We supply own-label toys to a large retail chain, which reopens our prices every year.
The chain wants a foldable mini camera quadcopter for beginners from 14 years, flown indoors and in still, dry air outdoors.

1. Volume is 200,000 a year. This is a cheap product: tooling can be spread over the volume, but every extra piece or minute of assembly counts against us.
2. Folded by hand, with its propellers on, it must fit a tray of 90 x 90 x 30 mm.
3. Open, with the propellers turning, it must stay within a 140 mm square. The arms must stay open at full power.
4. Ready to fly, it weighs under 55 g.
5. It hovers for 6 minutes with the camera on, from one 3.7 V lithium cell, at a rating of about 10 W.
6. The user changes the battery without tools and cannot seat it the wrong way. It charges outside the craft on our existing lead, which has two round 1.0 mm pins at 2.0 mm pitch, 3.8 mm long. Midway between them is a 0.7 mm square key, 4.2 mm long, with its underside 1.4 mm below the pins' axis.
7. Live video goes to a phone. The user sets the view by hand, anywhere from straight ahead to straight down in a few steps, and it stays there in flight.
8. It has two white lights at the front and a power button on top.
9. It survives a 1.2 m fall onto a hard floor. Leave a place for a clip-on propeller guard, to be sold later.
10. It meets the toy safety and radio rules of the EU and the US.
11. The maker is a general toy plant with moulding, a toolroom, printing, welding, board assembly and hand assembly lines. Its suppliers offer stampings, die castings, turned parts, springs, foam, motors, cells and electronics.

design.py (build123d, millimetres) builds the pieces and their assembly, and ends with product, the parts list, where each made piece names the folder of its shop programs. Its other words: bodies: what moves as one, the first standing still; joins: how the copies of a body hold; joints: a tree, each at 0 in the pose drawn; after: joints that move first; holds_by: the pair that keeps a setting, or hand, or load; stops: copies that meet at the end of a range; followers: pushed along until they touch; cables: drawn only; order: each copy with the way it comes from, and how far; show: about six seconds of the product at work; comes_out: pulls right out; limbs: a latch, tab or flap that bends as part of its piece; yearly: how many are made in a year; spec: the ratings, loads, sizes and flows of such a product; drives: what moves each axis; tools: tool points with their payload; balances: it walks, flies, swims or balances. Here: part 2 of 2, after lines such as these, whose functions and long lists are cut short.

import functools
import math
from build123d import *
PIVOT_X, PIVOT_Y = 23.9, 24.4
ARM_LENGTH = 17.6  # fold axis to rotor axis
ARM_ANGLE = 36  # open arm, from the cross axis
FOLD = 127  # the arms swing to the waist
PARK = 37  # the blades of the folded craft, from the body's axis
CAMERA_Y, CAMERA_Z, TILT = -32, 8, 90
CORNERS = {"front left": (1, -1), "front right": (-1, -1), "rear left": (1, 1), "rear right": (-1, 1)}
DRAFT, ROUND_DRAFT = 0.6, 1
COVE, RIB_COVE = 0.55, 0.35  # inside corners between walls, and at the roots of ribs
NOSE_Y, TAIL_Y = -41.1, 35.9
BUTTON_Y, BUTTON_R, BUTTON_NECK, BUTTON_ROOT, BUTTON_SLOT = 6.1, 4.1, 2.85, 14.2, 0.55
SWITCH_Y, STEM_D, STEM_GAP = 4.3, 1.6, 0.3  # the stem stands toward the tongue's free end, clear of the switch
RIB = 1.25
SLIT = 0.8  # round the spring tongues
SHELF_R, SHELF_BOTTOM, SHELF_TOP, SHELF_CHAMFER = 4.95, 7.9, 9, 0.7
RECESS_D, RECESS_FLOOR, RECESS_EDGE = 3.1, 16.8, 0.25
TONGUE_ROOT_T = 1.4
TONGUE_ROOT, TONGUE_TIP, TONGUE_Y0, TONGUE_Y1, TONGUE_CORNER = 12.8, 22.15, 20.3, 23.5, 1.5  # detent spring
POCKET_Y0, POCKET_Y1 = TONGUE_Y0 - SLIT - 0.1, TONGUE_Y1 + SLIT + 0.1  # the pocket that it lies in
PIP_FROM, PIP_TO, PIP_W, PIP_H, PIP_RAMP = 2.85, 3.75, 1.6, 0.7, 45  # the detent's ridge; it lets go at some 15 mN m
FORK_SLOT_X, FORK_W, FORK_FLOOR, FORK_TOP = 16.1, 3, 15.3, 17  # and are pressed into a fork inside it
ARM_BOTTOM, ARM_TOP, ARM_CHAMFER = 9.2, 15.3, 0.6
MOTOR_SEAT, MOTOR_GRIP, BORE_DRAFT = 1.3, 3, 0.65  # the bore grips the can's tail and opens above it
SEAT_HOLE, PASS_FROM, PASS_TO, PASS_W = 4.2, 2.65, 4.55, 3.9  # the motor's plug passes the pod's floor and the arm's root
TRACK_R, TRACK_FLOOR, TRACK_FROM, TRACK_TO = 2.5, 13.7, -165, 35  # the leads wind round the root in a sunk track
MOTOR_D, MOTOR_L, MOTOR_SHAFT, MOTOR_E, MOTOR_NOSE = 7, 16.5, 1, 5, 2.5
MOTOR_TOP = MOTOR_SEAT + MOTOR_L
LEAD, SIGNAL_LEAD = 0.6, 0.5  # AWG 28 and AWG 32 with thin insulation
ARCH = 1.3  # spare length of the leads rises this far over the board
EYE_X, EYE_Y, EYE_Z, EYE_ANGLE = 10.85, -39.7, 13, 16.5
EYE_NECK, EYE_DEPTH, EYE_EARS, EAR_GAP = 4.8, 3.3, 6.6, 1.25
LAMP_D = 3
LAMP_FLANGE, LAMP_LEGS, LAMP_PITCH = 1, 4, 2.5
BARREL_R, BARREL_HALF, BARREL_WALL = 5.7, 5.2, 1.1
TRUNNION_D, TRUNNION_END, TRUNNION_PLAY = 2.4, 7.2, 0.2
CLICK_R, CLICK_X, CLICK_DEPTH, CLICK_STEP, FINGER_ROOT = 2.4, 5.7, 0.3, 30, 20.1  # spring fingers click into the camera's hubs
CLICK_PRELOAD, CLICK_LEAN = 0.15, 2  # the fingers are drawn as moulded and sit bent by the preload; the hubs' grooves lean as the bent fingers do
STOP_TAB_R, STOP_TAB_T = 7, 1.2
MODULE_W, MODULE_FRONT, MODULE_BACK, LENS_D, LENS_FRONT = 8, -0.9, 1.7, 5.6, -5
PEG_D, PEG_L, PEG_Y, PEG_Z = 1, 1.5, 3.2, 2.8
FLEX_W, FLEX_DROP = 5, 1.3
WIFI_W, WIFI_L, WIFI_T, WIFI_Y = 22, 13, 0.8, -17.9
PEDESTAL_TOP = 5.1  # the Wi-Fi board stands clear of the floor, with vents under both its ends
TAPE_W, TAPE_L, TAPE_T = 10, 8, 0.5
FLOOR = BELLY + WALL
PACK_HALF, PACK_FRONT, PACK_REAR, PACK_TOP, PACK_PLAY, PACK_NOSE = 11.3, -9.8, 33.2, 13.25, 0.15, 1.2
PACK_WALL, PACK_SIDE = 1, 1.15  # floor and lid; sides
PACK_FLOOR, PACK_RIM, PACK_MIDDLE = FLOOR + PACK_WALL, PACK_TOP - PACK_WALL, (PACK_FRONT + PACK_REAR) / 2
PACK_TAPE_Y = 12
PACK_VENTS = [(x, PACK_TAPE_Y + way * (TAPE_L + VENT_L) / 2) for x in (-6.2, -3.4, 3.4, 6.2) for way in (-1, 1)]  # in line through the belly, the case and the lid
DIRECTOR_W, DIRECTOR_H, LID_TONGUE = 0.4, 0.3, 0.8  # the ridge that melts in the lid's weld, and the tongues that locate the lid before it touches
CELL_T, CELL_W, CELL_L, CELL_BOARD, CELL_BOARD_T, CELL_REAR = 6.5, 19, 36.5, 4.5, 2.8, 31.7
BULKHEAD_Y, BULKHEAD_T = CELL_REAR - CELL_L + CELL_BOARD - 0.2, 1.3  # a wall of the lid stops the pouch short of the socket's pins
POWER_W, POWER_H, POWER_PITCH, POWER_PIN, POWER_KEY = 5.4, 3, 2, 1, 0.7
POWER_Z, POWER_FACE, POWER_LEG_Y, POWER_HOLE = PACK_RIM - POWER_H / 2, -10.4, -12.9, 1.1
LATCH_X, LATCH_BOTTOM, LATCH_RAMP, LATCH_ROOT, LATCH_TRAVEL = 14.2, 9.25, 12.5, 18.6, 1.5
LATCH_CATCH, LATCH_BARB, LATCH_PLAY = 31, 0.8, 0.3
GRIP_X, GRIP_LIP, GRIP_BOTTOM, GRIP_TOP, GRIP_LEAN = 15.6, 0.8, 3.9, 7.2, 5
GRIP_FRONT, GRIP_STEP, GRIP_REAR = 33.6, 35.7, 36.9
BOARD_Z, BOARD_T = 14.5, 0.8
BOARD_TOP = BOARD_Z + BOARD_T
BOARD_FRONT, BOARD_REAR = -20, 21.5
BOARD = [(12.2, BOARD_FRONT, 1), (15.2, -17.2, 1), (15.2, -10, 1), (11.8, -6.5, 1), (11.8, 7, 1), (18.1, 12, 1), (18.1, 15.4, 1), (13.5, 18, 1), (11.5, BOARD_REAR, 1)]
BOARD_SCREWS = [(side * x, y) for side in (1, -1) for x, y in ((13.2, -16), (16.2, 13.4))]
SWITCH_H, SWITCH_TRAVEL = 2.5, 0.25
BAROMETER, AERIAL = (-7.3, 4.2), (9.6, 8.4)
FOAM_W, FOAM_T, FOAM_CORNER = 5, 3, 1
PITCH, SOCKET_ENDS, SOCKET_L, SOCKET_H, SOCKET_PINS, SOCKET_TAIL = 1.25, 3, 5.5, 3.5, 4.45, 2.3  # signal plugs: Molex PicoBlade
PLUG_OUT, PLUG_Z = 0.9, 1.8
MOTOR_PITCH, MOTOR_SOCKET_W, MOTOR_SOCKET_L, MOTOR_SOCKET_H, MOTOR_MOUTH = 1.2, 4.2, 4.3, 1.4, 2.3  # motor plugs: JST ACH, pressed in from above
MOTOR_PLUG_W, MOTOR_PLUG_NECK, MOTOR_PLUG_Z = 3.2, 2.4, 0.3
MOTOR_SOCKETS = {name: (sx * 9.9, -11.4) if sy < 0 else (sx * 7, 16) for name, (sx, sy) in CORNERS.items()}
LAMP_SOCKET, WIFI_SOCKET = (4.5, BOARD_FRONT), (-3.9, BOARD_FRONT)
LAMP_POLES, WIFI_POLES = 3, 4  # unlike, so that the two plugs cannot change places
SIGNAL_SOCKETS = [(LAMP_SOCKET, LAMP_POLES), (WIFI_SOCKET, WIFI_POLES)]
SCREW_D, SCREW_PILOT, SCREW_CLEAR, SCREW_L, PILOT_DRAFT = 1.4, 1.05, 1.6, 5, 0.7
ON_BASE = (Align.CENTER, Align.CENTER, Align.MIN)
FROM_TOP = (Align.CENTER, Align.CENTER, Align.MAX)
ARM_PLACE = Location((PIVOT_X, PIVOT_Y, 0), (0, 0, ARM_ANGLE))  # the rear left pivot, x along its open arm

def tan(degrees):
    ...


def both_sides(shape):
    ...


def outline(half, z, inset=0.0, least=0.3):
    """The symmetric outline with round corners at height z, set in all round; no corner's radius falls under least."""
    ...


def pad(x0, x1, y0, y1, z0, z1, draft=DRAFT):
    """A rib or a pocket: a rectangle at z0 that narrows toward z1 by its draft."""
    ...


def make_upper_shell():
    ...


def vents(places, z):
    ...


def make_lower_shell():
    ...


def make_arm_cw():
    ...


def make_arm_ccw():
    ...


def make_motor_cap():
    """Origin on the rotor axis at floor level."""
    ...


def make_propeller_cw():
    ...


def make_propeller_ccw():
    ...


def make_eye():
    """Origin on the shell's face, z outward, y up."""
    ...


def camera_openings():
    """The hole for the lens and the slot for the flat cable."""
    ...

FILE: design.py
def camera_half(side):
    """Origin on the tilt axis, lens toward -y. side 1 is the left half, with pegs; -1 the right, with their holes."""
    room = BARREL_HALF - BARREL_WALL
    bosses = [(PEG_Y, PEG_Z), (PEG_Y, -PEG_Z)]
    with BuildPart() as half:
        with Locations(Plane.YZ):
            Cone(BARREL_R, BARREL_R - 0.1, BARREL_HALF, align=ON_BASE)
        chamfer(half.edges().group_by(Axis.X)[-1], 0.3)
        with BuildSketch(Plane.YZ):  # the tab that ends the tilt both ways
            with Locations((STOP_TAB_R, 0)):
                Rectangle(2, STOP_TAB_T, align=(Align.MAX, Align.CENTER))
        extrude(amount=BARREL_HALF - 0.4, taper=DRAFT)
        with Locations(Plane.YZ):
            Cone(BARREL_R - BARREL_WALL, BARREL_R - BARREL_WALL - 0.1, room, align=ON_BASE, mode=Mode.SUBTRACT)
        with Locations(Plane.YZ.offset(BARREL_HALF)):
            Cone(CLICK_R + 0.9, CLICK_R, CLICK_X - BARREL_HALF, align=ON_BASE)
        for angle in range(0, TILT + 1, CLICK_STEP):
            for run in (0, CLICK_R):
                depth = CLICK_DEPTH + run * tan(CLICK_LEAN)
                with BuildSketch(Plane.XZ.rotated((angle, 0, 0)).offset(-TRUNNION_D / 2 - run)):
                    Polygon((CLICK_X - depth, 0), (CLICK_X, -depth), (CLICK_X, depth), align=None)
            loft(ruled=True, mode=Mode.SUBTRACT)
        with Locations(Plane.YZ.offset(BARREL_HALF)):
            Cylinder((TRUNNION_D - TRUNNION_PLAY) / 2, TRUNNION_END - BARREL_HALF, align=ON_BASE)
        chamfer(half.edges().group_by(Axis.X)[-1], 0.3)
        with BuildSketch(Plane.YZ.offset(room)):  # bosses behind the camera module, a rib before it
            with Locations(*bosses):
                Circle(PEG_Y - MODULE_BACK - 0.02)
        extrude(amount=-room, taper=ROUND_DRAFT)
        with Locations((room, MODULE_FRONT - 0.05, 0)):
            Box(room - LENS_D / 2 - 0.3, BARREL_WALL, 5, align=(Align.MAX, Align.MAX, Align.CENTER))
        add(camera_openings(), mode=Mode.SUBTRACT)
        for y, z in bosses:
            if side > 0:
                with Locations(Plane((0, y, z), z_dir=(-1, 0, 0))):
                    Cylinder(PEG_D / 2 - 0.03, PEG_L, align=ON_BASE)
            else:
                with Locations(Plane((0, y, z), z_dir=(-1, 0, 0))):
                    CounterSinkHole(PEG_D / 2, PEG_D / 2 + 0.1, PEG_L + 0.3, 60)
        if side > 0:
            chamfer(half.edges().group_by(Axis.X)[0], 0.2)
        else:
            mirror(about=Plane.YZ, mode=Mode.REPLACE)
    return half.part


def make_camera_left():
    return camera_half(1)


def make_camera_right():
    return camera_half(-1)


def make_camera_module():
    """Origin on the tilt axis, lens toward -y."""
    with BuildPart() as module:
        with Locations((0, MODULE_FRONT, 0)):
            Box(MODULE_W, MODULE_BACK - MODULE_FRONT, MODULE_W, align=(Align.CENTER, Align.MIN, Align.CENTER))
        with Locations(Plane.XZ.offset(-MODULE_FRONT)):
            Cylinder(LENS_D / 2, MODULE_FRONT - LENS_FRONT, align=ON_BASE)
        with Locations(Plane.XZ.offset(-LENS_FRONT)):
            Cone(0.8, 2, 0.7, align=FROM_TOP, mode=Mode.SUBTRACT)
    return module.part


def make_wifi_board():
    """Origin under its middle."""
    with BuildPart() as module:
        with BuildSketch():
            RectangleRounded(WIFI_W, WIFI_L, 1)
        extrude(amount=WIFI_T)
        for x, y, size in ((0, 2.2, (6.5, 3.4, 1.3)), (7, -2, (6, 6, 0.9)), (-7, 2.5, (5, 4, 1.5)), (-5.4, -2.2, (3.2, 2.5, 0.7))):  # flat cable socket, radio chip, memory, crystal
            with Locations((x, y, WIFI_T)):
                Box(*size, align=ON_BASE)
    return module.part


def make_foam_tape():
    with BuildPart() as tape:
        with BuildSketch():
            RectangleRounded(TAPE_W, TAPE_L, FOAM_CORNER)
        extrude(amount=TAPE_T)
    return tape.part


def make_barometer_foam():
    """Open-cell foam, gummed on top only. Its dry face is pressed onto the pressure sensor and keeps the propellers' draught off it."""
    with BuildPart() as foam:
        with BuildSketch():
            RectangleRounded(FOAM_W, FOAM_W, FOAM_CORNER)
        extrude(amount=FOAM_T)
    return foam.part


def pack_plan(z, inset):
    with BuildSketch(Plane.XY.offset(z)) as plan:
        with Locations((0, PACK_MIDDLE)):
            RectangleRounded(2 * (PACK_HALF - inset), PACK_REAR - PACK_FRONT - 2 * inset, max(1.5 - inset, COVE + 0.15))
    return plan.sketch


def socket_notch():
    return pad(-POWER_W / 2 - 0.07, POWER_W / 2 + 0.07, PACK_FRONT - 1, PACK_FRONT + 2, PACK_RIM + 0.1, POWER_Z - POWER_H / 2)


def latch_plan(z):
    """The left latch: a leaf that grows out of the case's side and tapers toward its pad, with a barb."""
    hook, inner = LATCH_CATCH - LATCH_PLAY, PACK_HALF + LATCH_TRAVEL
    with BuildSketch(Plane.XY.offset(z)) as plan:
        with BuildLine():
            leaf = Polyline((PACK_HALF - 0.4, LATCH_ROOT), (PACK_HALF - 0.4, LATCH_RAMP - 0.6), (LATCH_X, LATCH_RAMP + 4.5), (LATCH_X, hook - 2.4), (LATCH_X + LATCH_BARB, hook - 0.4),
                            (LATCH_X + LATCH_BARB, hook), (LATCH_X, hook), (LATCH_X, GRIP_STEP), (inner, GRIP_STEP), (inner, LATCH_CATCH), (PACK_HALF + SLIT, LATCH_ROOT + 0.8))
            root = TangentArc(leaf @ 1, (PACK_HALF - 0.1, LATCH_ROOT), tangent=leaf % 1)
            Line(root @ 1, leaf @ 0)
        make_face()
    return plan.sketch


def latch():
    """The leaf, its finger pad with a lip to pull on, and the stop behind the pad."""
    with BuildPart() as leaf:
        extrude(latch_plan(LATCH_BOTTOM), amount=PACK_TOP - LATCH_BOTTOM, dir=(0, 0, 1))
        with Locations((PACK_HALF + 0.1, 0, PACK_RIM)):  # room for the lid
            Box(2, 2 * TAIL_Y, 2, align=(Align.MAX, Align.CENTER, Align.MIN), mode=Mode.SUBTRACT)
            Box(6, 2 * (LATCH_RAMP + 2), 2, align=ON_BASE, mode=Mode.SUBTRACT)
        inner, lip, draft = PACK_HALF + LATCH_TRAVEL, GRIP_X + GRIP_LIP, (PACK_RIM - GRIP_TOP) * tan(DRAFT)
        for z, shift in ((PACK_RIM, 0), (GRIP_TOP, draft)):  # the neck down to the pad
            with BuildSketch(Plane.XY.offset(z)):
                with Locations((inner + shift, GRIP_FRONT + shift)):
                    Rectangle(LATCH_X - inner, GRIP_STEP - GRIP_FRONT - 2 * shift, align=Align.MIN)
        loft(ruled=True)
        with BuildSketch(Plane.XY.offset(GRIP_TOP)):
            front, step = GRIP_FRONT + draft, GRIP_STEP - draft
            Polygon((inner + draft, front), (GRIP_X, front), (GRIP_X, GRIP_REAR - 1.2), (lip, GRIP_REAR - 0.9), (lip, GRIP_REAR), (GRIP_X - 0.3, GRIP_REAR), (LATCH_X + draft, step), (inner + draft, step), align=None)
        extrude(amount=GRIP_BOTTOM - GRIP_TOP, taper=DRAFT)
        with BuildPart():  # the stop leans as the pressed pad does
            add(pad(PACK_HALF - 2, PACK_HALF, PACK_REAR - 1.4, GRIP_STEP + 0.1, PACK_RIM, GRIP_BOTTOM))
            split(bisect_by=Plane((PACK_HALF - 0.02, 0, PACK_RIM), z_dir=(-1, 0, tan(GRIP_LEAN))))
    return leaf.part


def pack_body(floor=0.0, side=0.0):
    """The battery's case as a solid, with the lead-in under its nose; with a floor and sides, the room in it, rounded between them."""
    lean = (PACK_RIM - FLOOR - floor) * tan(DRAFT)
    with BuildPart() as body:
        loft([pack_plan(FLOOR + floor, side + lean), pack_plan(PACK_RIM, side)], ruled=True)
        if floor:
            fillet(body.edges().group_by(Axis.Z)[0], COVE)
        else:
            chamfer(body.edges().group_by(Axis.Z)[0], 0.3)
        split(bisect_by=Plane((0, PACK_FRONT + PACK_NOSE, FLOOR), z_dir=(0, 1, 1)).offset(side))
    return body.part


def make_battery_case():
    with BuildPart() as case:
        add(pack_body())
        add(both_sides(latch()))
        add(pack_body(PACK_WALL, PACK_SIDE), mode=Mode.SUBTRACT)
        back = BULKHEAD_Y - BULKHEAD_T - 0.05  # ribs back the ends of the lid's bulkhead
        add(both_sides(pad(CELL_W / 2 - 0.6, PACK_HALF - 0.5, back - RIB, back + 0.08, PACK_FLOOR - 0.1, PACK_RIM)))
        add(socket_notch(), mode=Mode.SUBTRACT)
        extrude(vents(PACK_VENTS, FLOOR), amount=PACK_WALL, mode=Mode.SUBTRACT)
    return case.part


def make_battery_lid():
    """Welded onto the case by ultrasound. The energy director round its rim is drawn as moulded, sunk into the rim that it melts on."""
    inside = PACK_HALF - PACK_SIDE - 0.05
    with BuildPart() as lid:
        for way, mode in ((-1, Mode.ADD), (1, Mode.SUBTRACT)):
            loft([pack_plan(PACK_RIM, (PACK_SIDE + way * DIRECTOR_W) / 2), pack_plan(PACK_RIM - DIRECTOR_H, PACK_SIDE / 2 + way * 0.03)], ruled=True, mode=mode)
        add(socket_notch(), mode=Mode.SUBTRACT)
        extrude(pack_plan(PACK_RIM, 0), amount=PACK_WALL)
        chamfer(lid.edges().group_by(Axis.Z)[-1], 0.4)
        with BuildSketch(Plane.XY.offset(PACK_RIM)):  # tongues locate it in the case
            with Locations(*[(side * (inside - PACK_WALL / 2), y) for side in (1, -1) for y in (BULKHEAD_Y - BULKHEAD_T - RIB - 2.1, PACK_REAR - 4)]):
                Rectangle(PACK_WALL, 4)
            with Locations(*[(side * 6.5, PACK_FRONT + PACK_SIDE + PACK_WALL / 2 + 0.05) for side in (1, -1)]):
                Rectangle(4, PACK_WALL)
        extrude(amount=-LID_TONGUE)
        add(pad(-inside, inside, BULKHEAD_Y - BULKHEAD_T, BULKHEAD_Y, PACK_RIM, PACK_FLOOR + TAPE_T + CELL_BOARD_T + 0.4, ROUND_DRAFT))
        extrude(vents(PACK_VENTS, PACK_RIM), amount=PACK_WALL, mode=Mode.SUBTRACT)
    return lid.part


def make_cell():
    """Origin under the middle of its rear end."""
    with BuildPart() as cell:
        Box(CELL_W, CELL_L - CELL_BOARD, CELL_T, align=(Align.CENTER, Align.MAX, Align.MIN))
        fillet(cell.edges().filter_by(Axis.Y), 0.3 * CELL_T)
        fillet(cell.faces().sort_by(Axis.Y)[-1].edges(), 0.12 * CELL_T)
    return cell.part


def make_cell_protection():
    """The cell's protection board under its tape, in the cell's coordinates."""
    with BuildPart() as board:
        with Locations((0, -CELL_L, 0.1)):
            Box(CELL_W - 1.5, CELL_BOARD, CELL_BOARD_T, align=(Align.CENTER, Align.MIN, Align.MIN))
        fillet(board.faces().sort_by(Axis.Y)[0].edges(), 0.5)
    return board.part


def make_power_socket():
    """Two poles at 2.0 mm pitch, keyed for the craft and for the charging lead. Origin in the middle of its mouth; its grooves sit in the battery case's notch."""
    wall = PACK_FRONT - POWER_FACE - 0.1
    with BuildPart() as socket:
        Box(POWER_W, 5, POWER_H, align=(Align.CENTER, Align.MIN, Align.CENTER))
        for y in (0, wall + PACK_SIDE + 0.15):
            with Locations((0, y, 0)):
                Box(POWER_W + 1.4, wall - 0.05, POWER_H, align=(Align.CENTER, Align.MIN, Align.CENTER))
        for side in (1, -1):
            with Locations(Plane((side * POWER_PITCH / 2, 0, 0), z_dir=(0, -1, 0))):
                CounterSinkHole(POWER_PIN / 2 + 0.02, POWER_PIN / 2 + 0.3, 4.2)
                with Locations((0, 0, -5)):
                    Cylinder(POWER_PIN / 2, 2, align=FROM_TOP)
        with Locations((0, 0, -POWER_H / 2)):  # keyway
            Box(POWER_KEY + 0.2, 4.4, POWER_KEY + 0.15, align=(Align.CENTER, Align.MIN, Align.MIN), mode=Mode.SUBTRACT)
    return socket.part


def make_power_header():
    """Two poles at 2.0 mm pitch, under the flight board. Origin on the board's underside between its legs."""
    half, drop = POWER_FACE - POWER_LEG_Y, BOARD_Z - POWER_Z
    with BuildPart() as header:
        with Locations((0, half, 0)):
            Box(POWER_W + 0.6, half + 1.5, drop + POWER_H / 2, align=(Align.CENTER, Align.MAX, Align.MAX))
        for side in (1, -1):
            with Locations((side * POWER_PITCH / 2, 0, 0)):
                Cylinder(POWER_HOLE / 2 - 0.1, BOARD_T + 0.6, align=ON_BASE)
            with Locations(Plane((side * POWER_PITCH / 2, half, -drop), z_dir=(0, 1, 0))):
                Cylinder(POWER_PIN / 2, 3.8, align=ON_BASE)
        chamfer(header.edges().group_by(Axis.Y)[-1], 0.2)
        with Locations((0, half, 0.08 - drop - POWER_H / 2)):  # the key is longer than the pins
            Box(POWER_KEY, 4.2, POWER_KEY, align=(Align.CENTER, Align.MIN, Align.MIN))
        chamfer(header.edges().group_by(Axis.Y)[-1], 0.2)
    return header.part


def poles(count):
    """Where the contacts of a signal socket lie across it."""
    return [(k - (count - 1) / 2) * PITCH for k in range(count)]


def signal_socket(count):
    """Side entry. Origin on the board under its mouth, which faces -y."""
    width = SOCKET_ENDS + (count - 1) * PITCH
    with BuildPart() as body:
        Box(width, SOCKET_L, SOCKET_H, align=(Align.CENTER, Align.MIN, Align.MIN))
        with Locations((0, 0, PLUG_Z)):
            Box(width - 1, 3.3, 2.2, align=(Align.CENTER, Align.MIN, Align.CENTER), mode=Mode.SUBTRACT)
            with Locations((0, 0, 1.1)):  # keyway
                Box(1.1, 3.3, 0.7, align=(Align.CENTER, Align.MIN, Align.CENTER), mode=Mode.SUBTRACT)
        with Locations(*[(x, SOCKET_PINS, 0) for x in poles(count)]):
            Cylinder(0.18, SOCKET_TAIL, align=FROM_TOP)
    return body.part


def signal_plug(count):
    """In its socket's coordinates."""
    width = SOCKET_ENDS + (count - 1) * PITCH
    with BuildPart() as body:
        with Locations((0, 0, PLUG_Z)):
            Box(width - 0.98, 3.2, 2.22, align=(Align.CENTER, Align.MIN, Align.CENTER))
            chamfer(body.edges().group_by(Axis.Y)[-1], 0.3)
            Box(width, PLUG_OUT, 3, align=(Align.CENTER, Align.MAX, Align.CENTER))
            with Locations((0, 0, 1.1)):  # key
                Box(1, 2.8, 0.6, align=(Align.CENTER, Align.MIN, Align.CENTER))
    return body.part


def make_signal_socket():
    return signal_socket(WIFI_POLES)


def make_signal_plug():
    return signal_plug(WIFI_POLES)


def make_lamp_socket():
    return signal_socket(LAMP_POLES)


def make_lamp_plug():
    return signal_plug(LAMP_POLES)


def motor_plug_plan(more):
    """The T that keys a motor's plug, grown by more; its leads leave toward -y."""
    with BuildSketch(Plane.XY.offset(MOTOR_PLUG_Z)) as plan:
        Rectangle(MOTOR_PLUG_W + 2 * more, 2.8 + 2 * more)
        Rectangle(MOTOR_PLUG_NECK + 2 * more, MOTOR_MOUTH, align=(Align.CENTER, Align.MAX))
    return plan.sketch


def make_motor_socket():
    """Surface mount, open above. Origin on the board in the middle of its pads."""
    with BuildPart() as body:
        with Locations((0, -MOTOR_MOUTH, 0)):
            Box(MOTOR_SOCKET_W, MOTOR_SOCKET_L, MOTOR_SOCKET_H, align=(Align.CENTER, Align.MIN, Align.MIN))
        extrude(motor_plug_plan(0), amount=MOTOR_SOCKET_H, mode=Mode.SUBTRACT)
    return body.part


def make_motor_plug():
    """In its socket's coordinates."""
    with BuildPart() as body:
        extrude(motor_plug_plan(0.01), amount=MOTOR_SOCKET_H - MOTOR_PLUG_Z)
        chamfer(body.edges().group_by(Axis.Z)[0], 0.15)
    return body.part


def make_switch_body():
    with BuildPart() as body:
        Box(4.2, 3.2, 1.7, align=ON_BASE)
        with GridLocations(4.15, 2.15, 2, 2):
            Box(0.5, 0.55, 0.7, align=ON_BASE)
        with Locations((0, 0, 1.7)):
            Hole(1.15, 1)
    return body.part


def make_switch_button():
    with BuildPart() as button:
        with Locations((0, 0, SWITCH_H)):
            Cylinder(1.1, SWITCH_H - 0.7 - SWITCH_TRAVEL, align=FROM_TOP)
        chamfer(button.edges().group_by(Axis.Z)[-1], 0.15)
    return button.part


def motor_socket_place(x, y):
    """The motors' leads leave their sockets toward the sides."""
    return Location((x, y, BOARD_TOP), (0, 0, math.copysign(90, x)))


def make_flight_board():
    """The bare board, underside at z = 0."""
    with BuildPart() as board:
        extrude(outline(BOARD, 0), amount=BOARD_T)
        with BuildSketch():
            with Locations(*BOARD_SCREWS):
                Circle(SCREW_CLEAR / 2)
            with Locations(*[(x + pole, y + SOCKET_PINS) for (x, y), count in SIGNAL_SOCKETS for pole in poles(count)], AERIAL):
                Circle(0.25)
            with Locations(*[(side * POWER_PITCH / 2, POWER_LEG_Y) for side in (1, -1)]):
                Circle(POWER_HOLE / 2)
        extrude(amount=BOARD_T, mode=Mode.SUBTRACT)
    return board.part


def make_motor_can():
    """Origin in the front face of the can."""
    with BuildPart() as can:
        Cylinder(MOTOR_D / 2, MOTOR_L, align=FROM_TOP)
        fillet(can.edges().group_by(Axis.Z)[-1], 0.4)
        Cylinder(MOTOR_NOSE / 2, 0.5, align=ON_BASE)
        with Locations((0, 0, -MOTOR_L)):
            Cylinder(MOTOR_D / 2 - 0.5, 0.8, mode=Mode.SUBTRACT)  # the brush cap lies 0.4 inside the rim
        with PolarLocations(MOTOR_D * 0.3, 3, 90):
            Hole(0.35, 0.6)
        with Locations((0, 0, 0.5)):
            Hole(MOTOR_SHAFT / 2 + 0.03, MOTOR_L - 1.5)
    return can.part


def make_motor_shaft():
    """In the can's coordinates."""
    with BuildPart() as shaft:
        with Locations((0, 0, MOTOR_E)):
            Cylinder(MOTOR_SHAFT / 2, MOTOR_E + MOTOR_L - 3, align=FROM_TOP)
        chamfer(shaft.edges().group_by(Axis.Z)[-1], 0.1)
    return shaft.part


def make_lamp():
    """A 3 mm LED, flange on z = 0."""
    with BuildPart() as lamp:
        Cylinder(1.9, LAMP_FLANGE, align=ON_BASE)
        Cylinder(LAMP_D / 2, 5.16, align=ON_BASE)
        fillet(lamp.edges().group_by(Axis.Z)[-1], LAMP_D / 2 - 0.05)
        with GridLocations(LAMP_PITCH, 0, 2, 1):
            Box(0.5, 0.5, LAMP_LEGS, align=FROM_TOP)
    return lamp.part


def make_screw():
    """Pan head with a cross recess; origin under the head."""
    with BuildPart() as screw:
        Cylinder(1.35, 1.15, align=ON_BASE)
        fillet(screw.edges().group_by(Axis.Z)[-1], 0.55)
        with Locations((0, 0, 1.15)):
            Box(1.5, 0.4, 1.4, mode=Mode.SUBTRACT)
            Box(0.4, 1.5, 1.4, mode=Mode.SUBTRACT)
        Cylinder(SCREW_D / 2, SCREW_L - 1.1, align=FROM_TOP)
        with Locations((0, 0, -SCREW_L)):
            Cone(0.15, SCREW_D / 2, 1.1, align=ON_BASE)
    return screw.part


ARMS = {name: Location((sx * PIVOT_X, sy * PIVOT_Y, 0), (0, 0, math.degrees(math.atan2(sy * tan(ARM_ANGLE), sx)))) for name, (sx, sy) in CORNERS.items()}
PODS = {name: place * Location((ARM_LENGTH, 0, 0)) for name, place in ARMS.items()}
EYES = [Location((side * EYE_X, EYE_Y, EYE_Z), (0, 0, side * EYE_ANGLE)) * Rot(90, 0, 0) for side in (1, -1)]
LAMPS = [place * Location((0, 0, -EYE_DEPTH - LAMP_FLANGE)) for place in EYES]
CAMERA = Location((0, CAMERA_Y, CAMERA_Z))
CELL = Location((0, CELL_REAR, PACK_FLOOR + TAPE_T))
CLOCKWISE, ANTICLOCKWISE = ("front left", "rear right"), ("front right", "rear left")
WIFI_TOP = PEDESTAL_TOP + TAPE_T + WIFI_T

if __name__ == "__main__":
    motor_cap, motor_can, motor_shaft = make_motor_cap(), make_motor_can(), make_motor_shaft()
    arm_cw, arm_ccw, propeller_cw, propeller_ccw = make_arm_cw(), make_arm_ccw(), make_propeller_cw(), make_propeller_ccw()
    eye, lamp, screw, foam_tape = make_eye(), make_lamp(), make_screw(), make_foam_tape()
    motor_socket, motor_plug = make_motor_socket(), make_motor_plug()

    assembly = Compound(children=[
        Location() * make_lower_shell(),  # Lower shell-1
        Location() * make_upper_shell(),  # Upper shell-1
        *[ARMS[name] * arm_cw for name in CLOCKWISE],  # Arm CW
        *[ARMS[name] * arm_ccw for name in ANTICLOCKWISE],  # Arm CCW
        *[place * motor_cap for place in PODS.values()],  # Motor cap
        *[place * Pos(0, 0, MOTOR_TOP) * motor_can for place in PODS.values()],  # Motor can
        *[place * Pos(0, 0, MOTOR_TOP) * motor_shaft for place in PODS.values()],  # Motor shaft
        *[PODS[name] * Rot(0, 0, 90) * propeller_cw for name in CLOCKWISE],  # Propeller CW
        *[PODS[name] * Rot(0, 0, 90) * propeller_ccw for name in ANTICLOCKWISE],  # Propeller CCW
        *[place * Pos(0, 0, RECESS_FLOOR) * screw for place in ARMS.values()],  # Screw
        *[Location((x, y, BOARD_TOP)) * screw for x, y in BOARD_SCREWS],  # Screw
        *[place * eye for place in EYES],  # Eye
        *[place * lamp for place in LAMPS],  # Lamp
        CAMERA * make_camera_left(),  # Camera left-1
        CAMERA * make_camera_right(),  # Camera right-1
        CAMERA * make_camera_module(),  # Camera module-1
        Location((0, WIFI_Y, PEDESTAL_TOP)) * foam_tape,  # Foam tape-1
        Location((0, WIFI_Y, PEDESTAL_TOP + TAPE_T)) * make_wifi_board(),  # WiFi board-1
        Location((0, 0, BOARD_Z)) * make_flight_board(),  # Flight board-1
        Location((*BAROMETER, BOARD_TOP)) * make_barometer_foam(),  # Barometer foam-1
        Location((0, SWITCH_Y, BOARD_TOP)) * make_switch_body(),  # Switch body-1
        Location((0, SWITCH_Y, BOARD_TOP)) * make_switch_button(),  # Switch button-1
        Location((0, POWER_LEG_Y, BOARD_Z)) * make_power_header(),  # Power header-1
        *[motor_socket_place(*at) * motor_socket for at in MOTOR_SOCKETS.values()],  # Motor socket
        *[motor_socket_place(*at) * motor_plug for at in MOTOR_SOCKETS.values()],  # Motor plug
        Location((*WIFI_SOCKET, BOARD_TOP)) * make_signal_socket(),  # Signal socket-1
        Location((*WIFI_SOCKET, BOARD_TOP)) * make_signal_plug(),  # Signal plug-1
        Location((*LAMP_SOCKET, BOARD_TOP)) * make_lamp_socket(),  # Lamp socket-1
        Location((*LAMP_SOCKET, BOARD_TOP)) * make_lamp_plug(),  # Lamp plug-1
        Location() * make_battery_case(),  # Battery case-1
        Location() * make_battery_lid(),  # Battery lid-1
        CELL * make_cell(),  # Cell-1
        CELL * make_cell_protection(),  # Cell protection-1
        Location((0, PACK_TAPE_Y, PACK_FLOOR)) * foam_tape,  # Foam tape-2
        Location((0, POWER_FACE + 0.1, POWER_Z)) * make_power_socket(),  # Power socket-1
    ])


def through(body, corners, radius):
    """A cable's points and headings along straight runs between corners, which it rounds with that radius."""
    corners = [Vector(corner) for corner in corners]
    ways = [(b - a).normalized() for a, b in zip(corners, corners[1:])]
    stations = [(corners[0], ways[0])]
    for corner, arrive, leave in zip(corners[1:], ways, ways[1:]):
        run = radius * tan(arrive.get_angle(leave) / 2)
        stations += [(corner - arrive * run, arrive), (corner + leave * run, leave)]
    stations.append((corners[-1], ways[-1]))
    kept = [now for before, now in zip([None, *stations], stations) if not before or (now[0] - before[0]).length > 0.05]
    return [[body, list(point), list(way)] for point, way in kept]


def mirrored(stations, sx, sy):
    return [[body, *[[sx * x, sy * y, z] for x, y, z in (point, way)]] for body, point, way in stations]


def motor_lead(name, pole):
    """From the motor's tail up between the fins, along the beam, up through the root, round its track, through the fork and in an arch to the plug."""
    sx, sy = CORNERS[name]
    bend, across, upper = 3.2 * LEAD, 0.55 * LEAD * pole, pole > 0
    on_arm = lambda u, v, z: (ARM_PLACE * Pos(u, v, z)).position
    low, fins, root, track, level = MOTOR_SEAT - 0.5, ARM_LENGTH - 4.9, PASS_FROM + 0.5, TRACK_R + 0.36 + 0.15 * upper, TRACK_FLOOR + 0.45 + LEAD * upper
    stations = through(f"{name} arm", [on_arm(ARM_LENGTH + 1.3, across, MOTOR_SEAT + 0.4), on_arm(ARM_LENGTH + 0.4, across, low), on_arm(fins, across, low), on_arm(fins, across, 10.2),
                                       on_arm(root, 1.1 + across, 10.2), on_arm(root, 1.1 + across, level), on_arm(track - 0.15, -0.9, level)], bend)[:-1]
    for angle, rise in ((-75, 0.2), (-105, 0.5)):
        radial = Vector(1, 0, 0).rotate(Axis.Z, ARM_ANGLE + angle)
        stations.append(["frame", list(Vector(PIVOT_X, PIVOT_Y, level + rise) + radial * track), list((radial.rotate(Axis.Z, -90) + Vector(0, 0, 0.6 * rise)).normalized())])
    x, y = (abs(v) for v in MOTOR_SOCKETS[name])
    aside = sx * sy * pole * MOTOR_PITCH / 2
    mouth, y = x + MOTOR_MOUTH, y - aside
    entry, fork, z = PIVOT_Y - track, FORK_FLOOR + 0.55 * LEAD + LEAD * upper, BOARD_TOP + (MOTOR_PLUG_Z + MOTOR_SOCKET_H) / 2
    if sy < 0:
        lane = FORK_SLOT_X - 0.2 + 0.6 * aside
        arch = [(FORK_SLOT_X, POCKET_Y0 - 2, fork), (lane, 14.8, fork + ARCH), (lane, y, z)]
    else:
        arch = [(FORK_SLOT_X, y, fork), (mouth + 3.4, y, z + ARCH), (mouth + 0.8, y, z)]
    stations += through("frame", [(PIVOT_X - 2.6, entry, fork), (FORK_SLOT_X, entry, fork), *arch, (mouth, y, z)], bend)
    colours = ("red", "blue") if name in CLOCKWISE else ("white", "black")
    return {"d": LEAD, "finish": f"{colours[pole < 0]} pvc", "through": mirrored(stations, sx, sy)}


def lamp_lead(eye, pole):
    """From the tip of a lamp's leg up and over the camera to the lamps' plug. The anodes, outward, go to its outer contacts; both cathodes are crimped into the middle one."""
    side = 1 - 2 * eye
    leg = (LAMPS[eye] * Pos(side * pole * LAMP_PITCH / 2, 0.25, 0.3 - LAMP_LEGS)).position
    x, z = LAMP_SOCKET[0] + side * (PITCH if pole > 0 else SIGNAL_LEAD / 2), BOARD_TOP + PLUG_Z
    stagger = -0.4 * pole
    corners = [leg, (leg.X, leg.Y, z + 0.6 * eye), (leg.X, -28 - stagger, z + 1.2 * eye), (x, -24.6 - stagger, z + 0.6 * eye), (x, BOARD_FRONT - PLUG_OUT, z)]
    return {"d": SIGNAL_LEAD, "finish": "red pvc" if pole > 0 else "black pvc", "through": through("frame", corners, 1.7)}


def wifi_lead(pole, colour):
    """From the Wi-Fi board's pads up to its plug."""
    x, y, z = WIFI_SOCKET[0] + pole, WIFI_Y - WIFI_L / 2 + 1, BOARD_TOP + PLUG_Z
    return {"d": SIGNAL_LEAD, "finish": f"{colour} pvc", "through": through("frame", [(x - 3.8, y, WIFI_TOP), (x - 3.8, y, 8), (x, y, 13.5), (x, y, z), (x, BOARD_FRONT - PLUG_OUT, z)], 2)}


def cell_lead(side):
    """From a pad of the protection board to the side of the socket's contact."""
    y, z = CELL_REAR - CELL_L + 1.1, CELL.position.Z + 3.4
    corners = [(side * x, y, height) for x, height in ((7.5, z), (6, z), (3, POWER_Z), ((POWER_PITCH + POWER_PIN) / 2, POWER_Z))]
    return {"d": 1.2, "finish": "red pvc" if side > 0 else "black pvc", "through": through("battery", corners, 4)}


FLEX_Z = CAMERA_Z - FLEX_DROP
MOTOR = "coreless motor 716, can 7 x 16.5, shaft 1, 3.7 V, 46000 rpm, with AWG 28 leads 0.6 x 60"
CELL_NAME = "lithium polymer pouch cell 651935, 3.7 V, 350 mAh, 25C, with protection board"
SWITCH = "tactile switch 4.2 x 3.2 x 2.5, surface mount, 1.6 N"
DARK = "#4b4b4e plastic"
NUMBERED = list(enumerate(CORNERS, 1))
HANDS = {name: f"{hand}-{k}" for hand, names in (("CW", CLOCKWISE), ("CCW", ANTICLOCKWISE)) for k, name in enumerate(names, 1)}
ARM_COPIES, PROPELLERS = ({name: f"{piece} {hand}" for name, hand in HANDS.items()} for piece in ("Arm", "Propeller"))
PLUGS = [(f"{kind} plug-{k}", f"{kind} socket-{k}") for kind, count in (("Motor", 4), ("Signal", 1), ("Lamp", 1)) for k in range(1, count + 1)]
SIDES = {"left": 1, "right": -1}
UP, DOWN = [0, 0, 1], [0, 0, -1]
BUTTON_PRESS, LATCH_PRESS = 3.1, 4.8  # degrees that a finger bends the button and the latches


def made(folder, material, finish):
    return {"folder": folder, "material": material, "finish": finish}


def bought(name, material, finish, grams):
    return {"bought": name, "material": material, "finish": finish, "grams": grams}


def tongue(name):
    """A detent's spring tongue."""
    sx, sy = CORNERS[name]
    xs, ys = sorted((sx * (TONGUE_ROOT + 0.1), sx * (TONGUE_TIP + 0.05))), sorted((sy * (TONGUE_Y0 - 0.05), sy * (TONGUE_Y1 + 0.05)))
    return {"name": f"{name} detent", "of": "Lower shell-1", "box": [[xs[0], ys[0], SHELF_TOP - TONGUE_ROOT_T - 0.1], [xs[1], ys[1], SHELF_TOP + PIP_H + 0.1]],
            "at": [sx * TONGUE_ROOT, sy * (TONGUE_Y0 + TONGUE_Y1) / 2, (SHELF_BOTTOM + SHELF_TOP) / 2], "axis": [0, sx, 0], "range": [0, 3.6]}


def finger(side, sx):
    """A spring finger of the camera's detent."""
    xs = sorted((sx * (CLICK_X - 0.7), sx * (CLICK_X + 1.4)))
    return {"name": f"{side} finger", "of": "Upper shell-1", "box": [[xs[0], CAMERA_Y - 1.3, CAMERA_Z], [xs[1], CAMERA_Y + 1.3, FINGER_ROOT - 0.1]],
            "at": [sx * (CLICK_X - CLICK_PRELOAD + 0.5), CAMERA_Y, FINGER_ROOT], "axis": [0, -sx, 0], "range": [0, 3]}


def latch_leaf(side, sx):
    """A latch of the battery."""
    xs = sorted((sx * (PACK_HALF + SLIT - 0.2), sx * (GRIP_X + GRIP_LIP + 0.1)))
    return {"name": f"{side} latch", "of": "Battery case-1", "box": [[xs[0], LATCH_ROOT + 0.5, FLOOR], [xs[1], GRIP_REAR + 0.1, PACK_TOP + 0.1]],
            "at": [sx * (PACK_HALF + SLIT + LATCH_X) / 2, LATCH_ROOT, (LATCH_BOTTOM + PACK_TOP) / 2], "axis": [0, 0, sx], "range": [0, LATCH_PRESS]}


def folded(angle):
    park = {-1: 180 - ARM_ANGLE - PARK, 1: PARK - ARM_ANGLE}
    return {joint: value for name, (_, sy) in CORNERS.items() for joint, value in ((f"{name} fold", angle), (f"{name} rotor", park[sy] + angle))}


product = {
    "name": "Foldable mini camera quadcopter",
    "yearly": 200000,
    "pieces": {
        "Lower shell": made("lower_shell", "ABS", DARK),
        "Upper shell": made("upper_shell", "ABS", "#ecdc2c plastic"),
        "Arm CW": made("arm_cw", "PA6", DARK),
        "Arm CCW": made("arm_ccw", "PA6", DARK),
        "Motor cap": made("motor_cap", "PA6", DARK),
        "Propeller CW": made("propeller_cw", "PA6", "#606063 plastic"),
        "Propeller CCW": made("propeller_ccw", "PA6", "#606063 plastic"),
        "Eye": made("eye", "PP", "#9a9a9c plastic"),
        "Camera left": made("camera_left", "ABS", DARK),
        "Camera right": made("camera_right", "ABS", DARK),
        "Battery case": made("battery_case", "ABS", DARK),
        "Battery lid": made("battery_lid", "ABS", DARK),
        "Flight board": made("flight_board", "FR4", "green"),
        "Foam tape": made("foam_tape", "foam", "white foam"),
        "Barometer foam": made("barometer_foam", "foam", "black foam"),
        "Motor can": bought(MOTOR, "steel, nickel plated", "nickel", 2.5),
        "Motor shaft": bought(MOTOR, "stainless steel", "steel", 0.15),
        "Screw": {"bought": f"TAPPING {SCREW_D}x{SCREW_L}", "finish": "blackened steel"},
        "Lamp": {"bought": "LED 3", "finish": "clear"},
        "Camera module": bought("camera module 8 x 8, 2 megapixels, 2.8 V 0.1 W, with lens and flat cable", "plastic, glass and silicon", "black plastic", 0.4),
        "WiFi board": bought("Wi-Fi video transmitter module 2.4 GHz, 3.7 V 0.7 W, 22 x 13", "circuit board", "#a8281e plastic", 1.2),
        "Cell": bought(CELL_NAME, "foil pouch, lithium polymer", "silver foil", 8.6),
        "Cell protection": bought(CELL_NAME, "circuit board under polyimide tape", "yellow tape", 0.5),
        "Power socket": bought("battery connector socket, 2 poles, 1 mm round contacts at 2.0 mm pitch, keyed, 9 A", "nylon and plated brass", "white plastic", 0.15),
        "Power header": bought("battery connector header, angled, 2 poles, 1 mm round contacts at 2.0 mm pitch, keyed, 9 A", "nylon and plated brass", "white plastic", 0.25),
        "Motor socket": bought("board socket JST ACH BM02B, 2 poles, 1.2 mm pitch, surface mount, keyed, 2 A", "nylon and plated brass", "white plastic", 0.03),
        "Motor plug": bought("crimp plug JST ACH, 2 poles, 1.2 mm pitch, keyed, 2 A with AWG 28", "nylon and plated brass", "white plastic", 0.02),
        "Signal socket": bought("board socket, 4 poles, 1.25 mm pitch, side entry, keyed, 1 A", "nylon and plated brass", "white plastic", 0.12),
        "Signal plug": bought("crimp plug, 4 poles, 1.25 mm pitch, keyed, 1 A", "nylon and plated brass", "white plastic", 0.07),
        "Lamp socket": bought("board socket, 3 poles, 1.25 mm pitch, side entry, keyed, 1 A", "nylon and plated brass", "white plastic", 0.1),
        "Lamp plug": bought("crimp plug, 3 poles, 1.25 mm pitch, keyed, 1 A", "nylon and plated brass", "white plastic", 0.06),
        "Switch body": bought(SWITCH, "pa6", "steel", 0.06),
        "Switch button": bought(SWITCH, "pom", "black plastic", 0.01),
    },
    "bodies": {
        "frame": ["Lower shell-1", "Upper shell-1"],
        **{f"{name} arm": [ARM_COPIES[name], f"Motor cap-{k}", f"Motor can-{k}"] for k, name in NUMBERED},
        **{f"{name} propeller": [f"Motor shaft-{k}", PROPELLERS[name]] for k, name in NUMBERED},
        "camera": ["Camera left-1", "Camera right-1", "Camera module-1"],
        "battery": ["Battery case-1", "Battery lid-1", "Cell-1", "Cell protection-1", "Foam tape-2", "Power socket-1"],
        "switch button": ["Switch button-1"],
    },
    "joins": [
        *[[f"Motor can-{k}", ARM_COPIES[name], "press"] for k, name in NUMBERED],
        *[[f"Motor cap-{k}", ARM_COPIES[name], "snap"] for k, name in NUMBERED],
        *[[PROPELLERS[name], f"Motor shaft-{k}", "press"] for k, name in NUMBERED],
        *[[f"Lamp-{k}", f"Eye-{k}", "press"] for k in (1, 2)],
        *[[socket_copy, "Flight board-1", "solder"] for _, socket_copy in PLUGS],
        # The plugs hold by the bought connectors' friction latches and pull out by hand
        *[[plug_copy, socket_copy, "press"] for plug_copy, socket_copy in PLUGS],
        ["Power header-1", "Flight board-1", "solder"],
        ["Switch body-1", "Flight board-1", "solder"],
        # The sensor presses 1 mm into the pad's dry face, which is drawn flat
        ["Barometer foam-1", "Upper shell-1", "glue"],
        ["Foam tape-1", "Lower shell-1", "glue"],
        ["WiFi board-1", "Foam tape-1", "glue"],
        ["Camera left-1", "Camera right-1", "glue"],  # solvent cement on the pegs
        ["Cell protection-1", "Cell-1", "solder"],
        ["Foam tape-2", "Battery case-1", "glue"],
        ["Cell-1", "Foam tape-2", "glue"],
        ["Battery lid-1", "Battery case-1", "weld"],
    ],
    "joints": [
        # A fold's "after" is no interlock: the hand turns the free blades aside as it folds the arm
        *[{"name": f"{name} fold", "type": "hinge", "on": "frame", "moves": f"{name} arm", "at": list(ARMS[name].position + (0, 0, ARM_BOTTOM + 3)), "axis": DOWN if name in ANTICLOCKWISE else UP,
           "range": [0, FOLD], "after": {f"{name} rotor": 90}, "holds_by": [f"{name} detent", ARM_COPIES[name]]} for name in CORNERS],
        *[{"name": f"{name} rotor", "type": "hinge", "on": f"{name} arm", "moves": f"{name} propeller", "at": list(PODS[name].position + (0, 0, MOTOR_TOP)), "axis": DOWN if name in CLOCKWISE else UP}
          for name in CORNERS],
        {"name": "camera tilt", "type": "hinge", "on": "frame", "moves": "camera", "at": [0, CAMERA_Y, CAMERA_Z], "axis": [1, 0, 0], "range": [0, TILT], "holds_by": ["left finger", "Camera left-1"]},
        {"name": "battery slide", "type": "slide", "on": "frame", "moves": "battery", "at": [0, PACK_REAR, POWER_Z], "axis": [0, 1, 0], "range": [0, 47], "comes_out": True, "after": {f"{side} latch": LATCH_PRESS for side in SIDES}},
        {"name": "switch", "type": "slide", "on": "frame", "moves": "switch button", "at": [0, SWITCH_Y, BOARD_TOP + SWITCH_H], "axis": DOWN, "range": [0, SWITCH_TRAVEL]},
    ],
    "limbs": [
        *[tongue(name) for name in CORNERS],
        *[latch_leaf(side, sx) for side, sx in SIDES.items()],
        *[finger(side, sx) for side, sx in SIDES.items()],
        {"name": "power button", "of": "Upper shell-1", "box": [[-BUTTON_R - 0.05, BUTTON_Y - BUTTON_R - 0.05, BOARD_TOP], [BUTTON_R + 0.05, BUTTON_ROOT, 24]],
         "at": [0, BUTTON_ROOT, 22.4], "axis": [1, 0, 0], "range": [0, BUTTON_PRESS]},
    ],
    "followers": [
        *[{"joint": f"{name} detent", "between": [f"{name} detent", ARM_COPIES[name]], "toward": -1} for name in CORNERS],
        *[{"joint": f"{side} finger", "between": [f"{side} finger", f"Camera {side}-1"], "toward": -1} for side in SIDES],
        {"joint": "switch", "between": ["Switch button-1", "power button"], "toward": -1},
    ],
    "stops": [
        *[{"joint": f"{name} fold", "at": at, "between": [ARM_COPIES[name], "Lower shell-1"]} for name in CORNERS for at in (0, FOLD)],
        {"joint": "camera tilt", "at": 0, "between": ["Camera left-1", "Lower shell-1"]},
        {"joint": "camera tilt", "at": TILT, "between": ["Camera left-1", "Upper shell-1"]},
        {"joint": "battery slide", "at": 0, "between": ["Battery case-1", "Lower shell-1"]},
    ],
    # Direct drive: 0.75 mN m an ampere, 1.1 A and 27,000 rpm on the propeller, 16 to 18 g of thrust each.
    "drives": [{"joint": f"{name} rotor", "by": [f"Motor can-{k}", f"Motor shaft-{k}"], "rated": 0.00075, "peak": 0.0015, "speed": 27000 * 6, "brake": False} for k, name in NUMBERED],
    "tools": [{"on": "Camera module-1", "at": [0, CAMERA_Y + LENS_FRONT, CAMERA_Z], "payload_kg": 0}],
    "balances": True,
    # VBAT: the cell, 3.7 V, 8.7 A at most, through its protection board, two leads and the 9 A battery connector; 2.8 A in hover, 4.7 A at full throttle, 8.3 A at the motors' peak.
    # The pack is charged outside the craft, by a USB lead with the charger in it and the same keyed header, which is left out.
    # +3V0: regulator U5 on the flight board, 3.0 V, 200 mA at most; controller U1, inertial chip U2, barometer U3 and receiver U4 take 35 mA by tracks.
    # Motors: VBAT, 1.1 A each at full throttle; low-side MOSFETs Q1 to Q4 (5 A) with flywheel diodes, sockets J2 to J5 (2 A), two leads through each arm.
    # A 30 milliohm shunt under each MOSFET, R14 to R17, goes to an analogue input of U1, which narrows the pulses to keep that motor to 2 A; blocked, it would draw 2.9 A.
    # Eye lamps: VBAT, 10 mA each; MOSFET Q5, socket J6 (three poles: the two anodes and their common return), four leads. The tail lamp is on the board.
    # Wi-Fi board: VBAT, 200 mA; socket J7 (four poles: plus, minus, enable and data). It feeds the camera with 2.8 V through the flat cable.
    # In flight the draught cools it; after 90 s with the rotors stopped, at some 65 C, U1 takes its enable away. R18 holds the enable low while U1 is in standby or reset.
    # Power button: switch SW1 on the controller's wake-up pin. It, a lost link or a shunt that reads 2 A for 0.3 s (a stall) takes the gate drive off all four motors; there are no brakes or encoders.
    "cables": [
        # The open arm needs the most lead. As it folds, 6 mm unwind from its track and bow in the gap of the wall; they are drawn fixed there
        *[motor_lead(name, pole) for name in CORNERS for pole in (1, -1)],
        *[lamp_lead(eye_number, pole) for eye_number in (0, 1) for pole in (1, -1)],
        *[wifi_lead(pole, colour) for pole, colour in zip(poles(WIFI_POLES), ("red", "black", "yellow", "white"))],
        *[cell_lead(side) for side in (1, -1)],
        {"d": 0.2, "finish": "orange film", "through": [
            *through("camera", [(0, CAMERA_Y + MODULE_BACK, FLEX_Z), (0, CAMERA_Y + BARREL_R, FLEX_Z)], 1),
            *through("frame", [(0, -24.4, FLEX_Z), (0, -23, FLEX_Z), (0, -23, 12.5), (0, -19.6, 12.5), (0, -19.6, WIFI_TOP + 0.6), (0, WIFI_Y + 0.5, WIFI_TOP + 0.6)], 1.3)[2:]]},
        # The two aerials are soldered at one end and taped to a shell at the other; the tape is left out
        {"d": 0.5, "finish": "grey pvc", "through": through("frame", [(*AERIAL, BOARD_TOP), (*AERIAL, 19.8), (AERIAL[0], AERIAL[1] - 26, 19.8)], 2)},
        {"d": 0.5, "finish": "grey pvc", "through": through("frame", [(9.5, -12.6, WIFI_TOP), (9.5, -12.6, 11.5), (9.5, -20, 11.5), (14.5, -28, 11.5), (14.2, -35, 11.5)], 2)},
    ],
    "order": [
        {"put": ["Lower shell-1"]},
        {"put": ["Foam tape-1"], "from": UP, "travel": 20},
        {"put": ["WiFi board-1"], "from": UP, "travel": 20},
        {"group": "camera", "steps": [
            {"put": ["Camera right-1"]},
            {"put": ["Camera module-1"], "from": [1, 0, 0], "travel": 12},
            {"put": ["Camera left-1"], "from": [1, 0, 0], "travel": 12}]},
        {"put": ["@camera"], "from": UP, "travel": 20},
        {"group": "flight board", "steps": [
            {"put": ["Flight board-1"]},
            {"put": ["Switch body-1", "Switch button-1"], "from": UP, "travel": 8},
            {"put": [socket_copy for _, socket_copy in PLUGS], "from": UP, "travel": 8},
            {"put": ["Power header-1"], "from": DOWN, "travel": 8}]},
        {"put": ["@flight board"], "from": UP, "travel": 20},
        {"put": [f"Screw-{k}" for k in range(5, 9)], "from": UP, "travel": 12},
        *[step for k in (1, 2) for step in (
            {"group": f"eye {k}", "steps": [{"put": [f"Eye-{k}"]}, {"put": [f"Lamp-{k}"], "from": list(-Plane(EYES[k - 1]).z_dir), "travel": 8}]},
            {"put": [f"@eye {k}"], "from": UP, "travel": 12})],
        *[step for k, name in NUMBERED for step in (
            {"group": f"{name} arm", "steps": [
                {"put": [ARM_COPIES[name]]},
                {"put": [f"Motor can-{k}", f"Motor shaft-{k}"], "from": UP, "travel": 20},
                {"put": [f"Motor cap-{k}"], "from": UP, "travel": 10}]},
            {"put": [f"@{name} arm"], "from": UP, "travel": 20})],
        # Each motor comes with its plug on, which goes through the pod's floor and the arm's root. With the arm open, its leads are drawn taut round the track and pressed into the fork.
        {"put": [f"Motor plug-{k}" for k, _ in NUMBERED], "from": UP, "travel": 4},
        {"put": ["Signal plug-1", "Lamp plug-1"], "from": [0, -1, 0], "travel": 4},
        {"group": "upper shell", "steps": [{"put": ["Upper shell-1"]}, {"put": ["Barometer foam-1"], "from": DOWN, "travel": 8}]},
        {"put": ["@upper shell"], "from": UP, "travel": 20},
        {"put": [f"Screw-{k}" for k, _ in NUMBERED], "from": UP, "travel": 12},
        {"put": list(PROPELLERS.values()), "from": UP, "travel": 10},
        {"group": "battery", "steps": [
            {"put": ["Battery case-1"]},
            {"put": ["Foam tape-2"], "from": UP, "travel": 12},
            {"put": ["Cell-1", "Cell protection-1"], "from": UP, "travel": 12},
            {"put": ["Power socket-1"], "from": UP, "travel": 8},
            {"put": ["Battery lid-1"], "from": UP, "travel": 5}]},
        {"put": ["@battery"], "from": [0, 1, 0], "travel": 50},
    ],
    "show": [
        {"move": folded(0), "seconds": 0.3},
        {"move": folded(FOLD), "seconds": 1.1},
        {"move": folded(0), "seconds": 1.1},
        {"move": {"camera tilt": 60}, "seconds": 0.6},
        {"move": {"power button": BUTTON_PRESS}, "seconds": 0.25},
        {"move": {"power button": 0}, "light": True, "seconds": 0.25},
        {"move": {f"{name} rotor": 2160 for name in CORNERS}, "seconds": 2.4, "steady": True},
    ],
    "spec": {"grams": 42, "volts": 3.7, "watts": 10, "run_hours": 0.1},
}
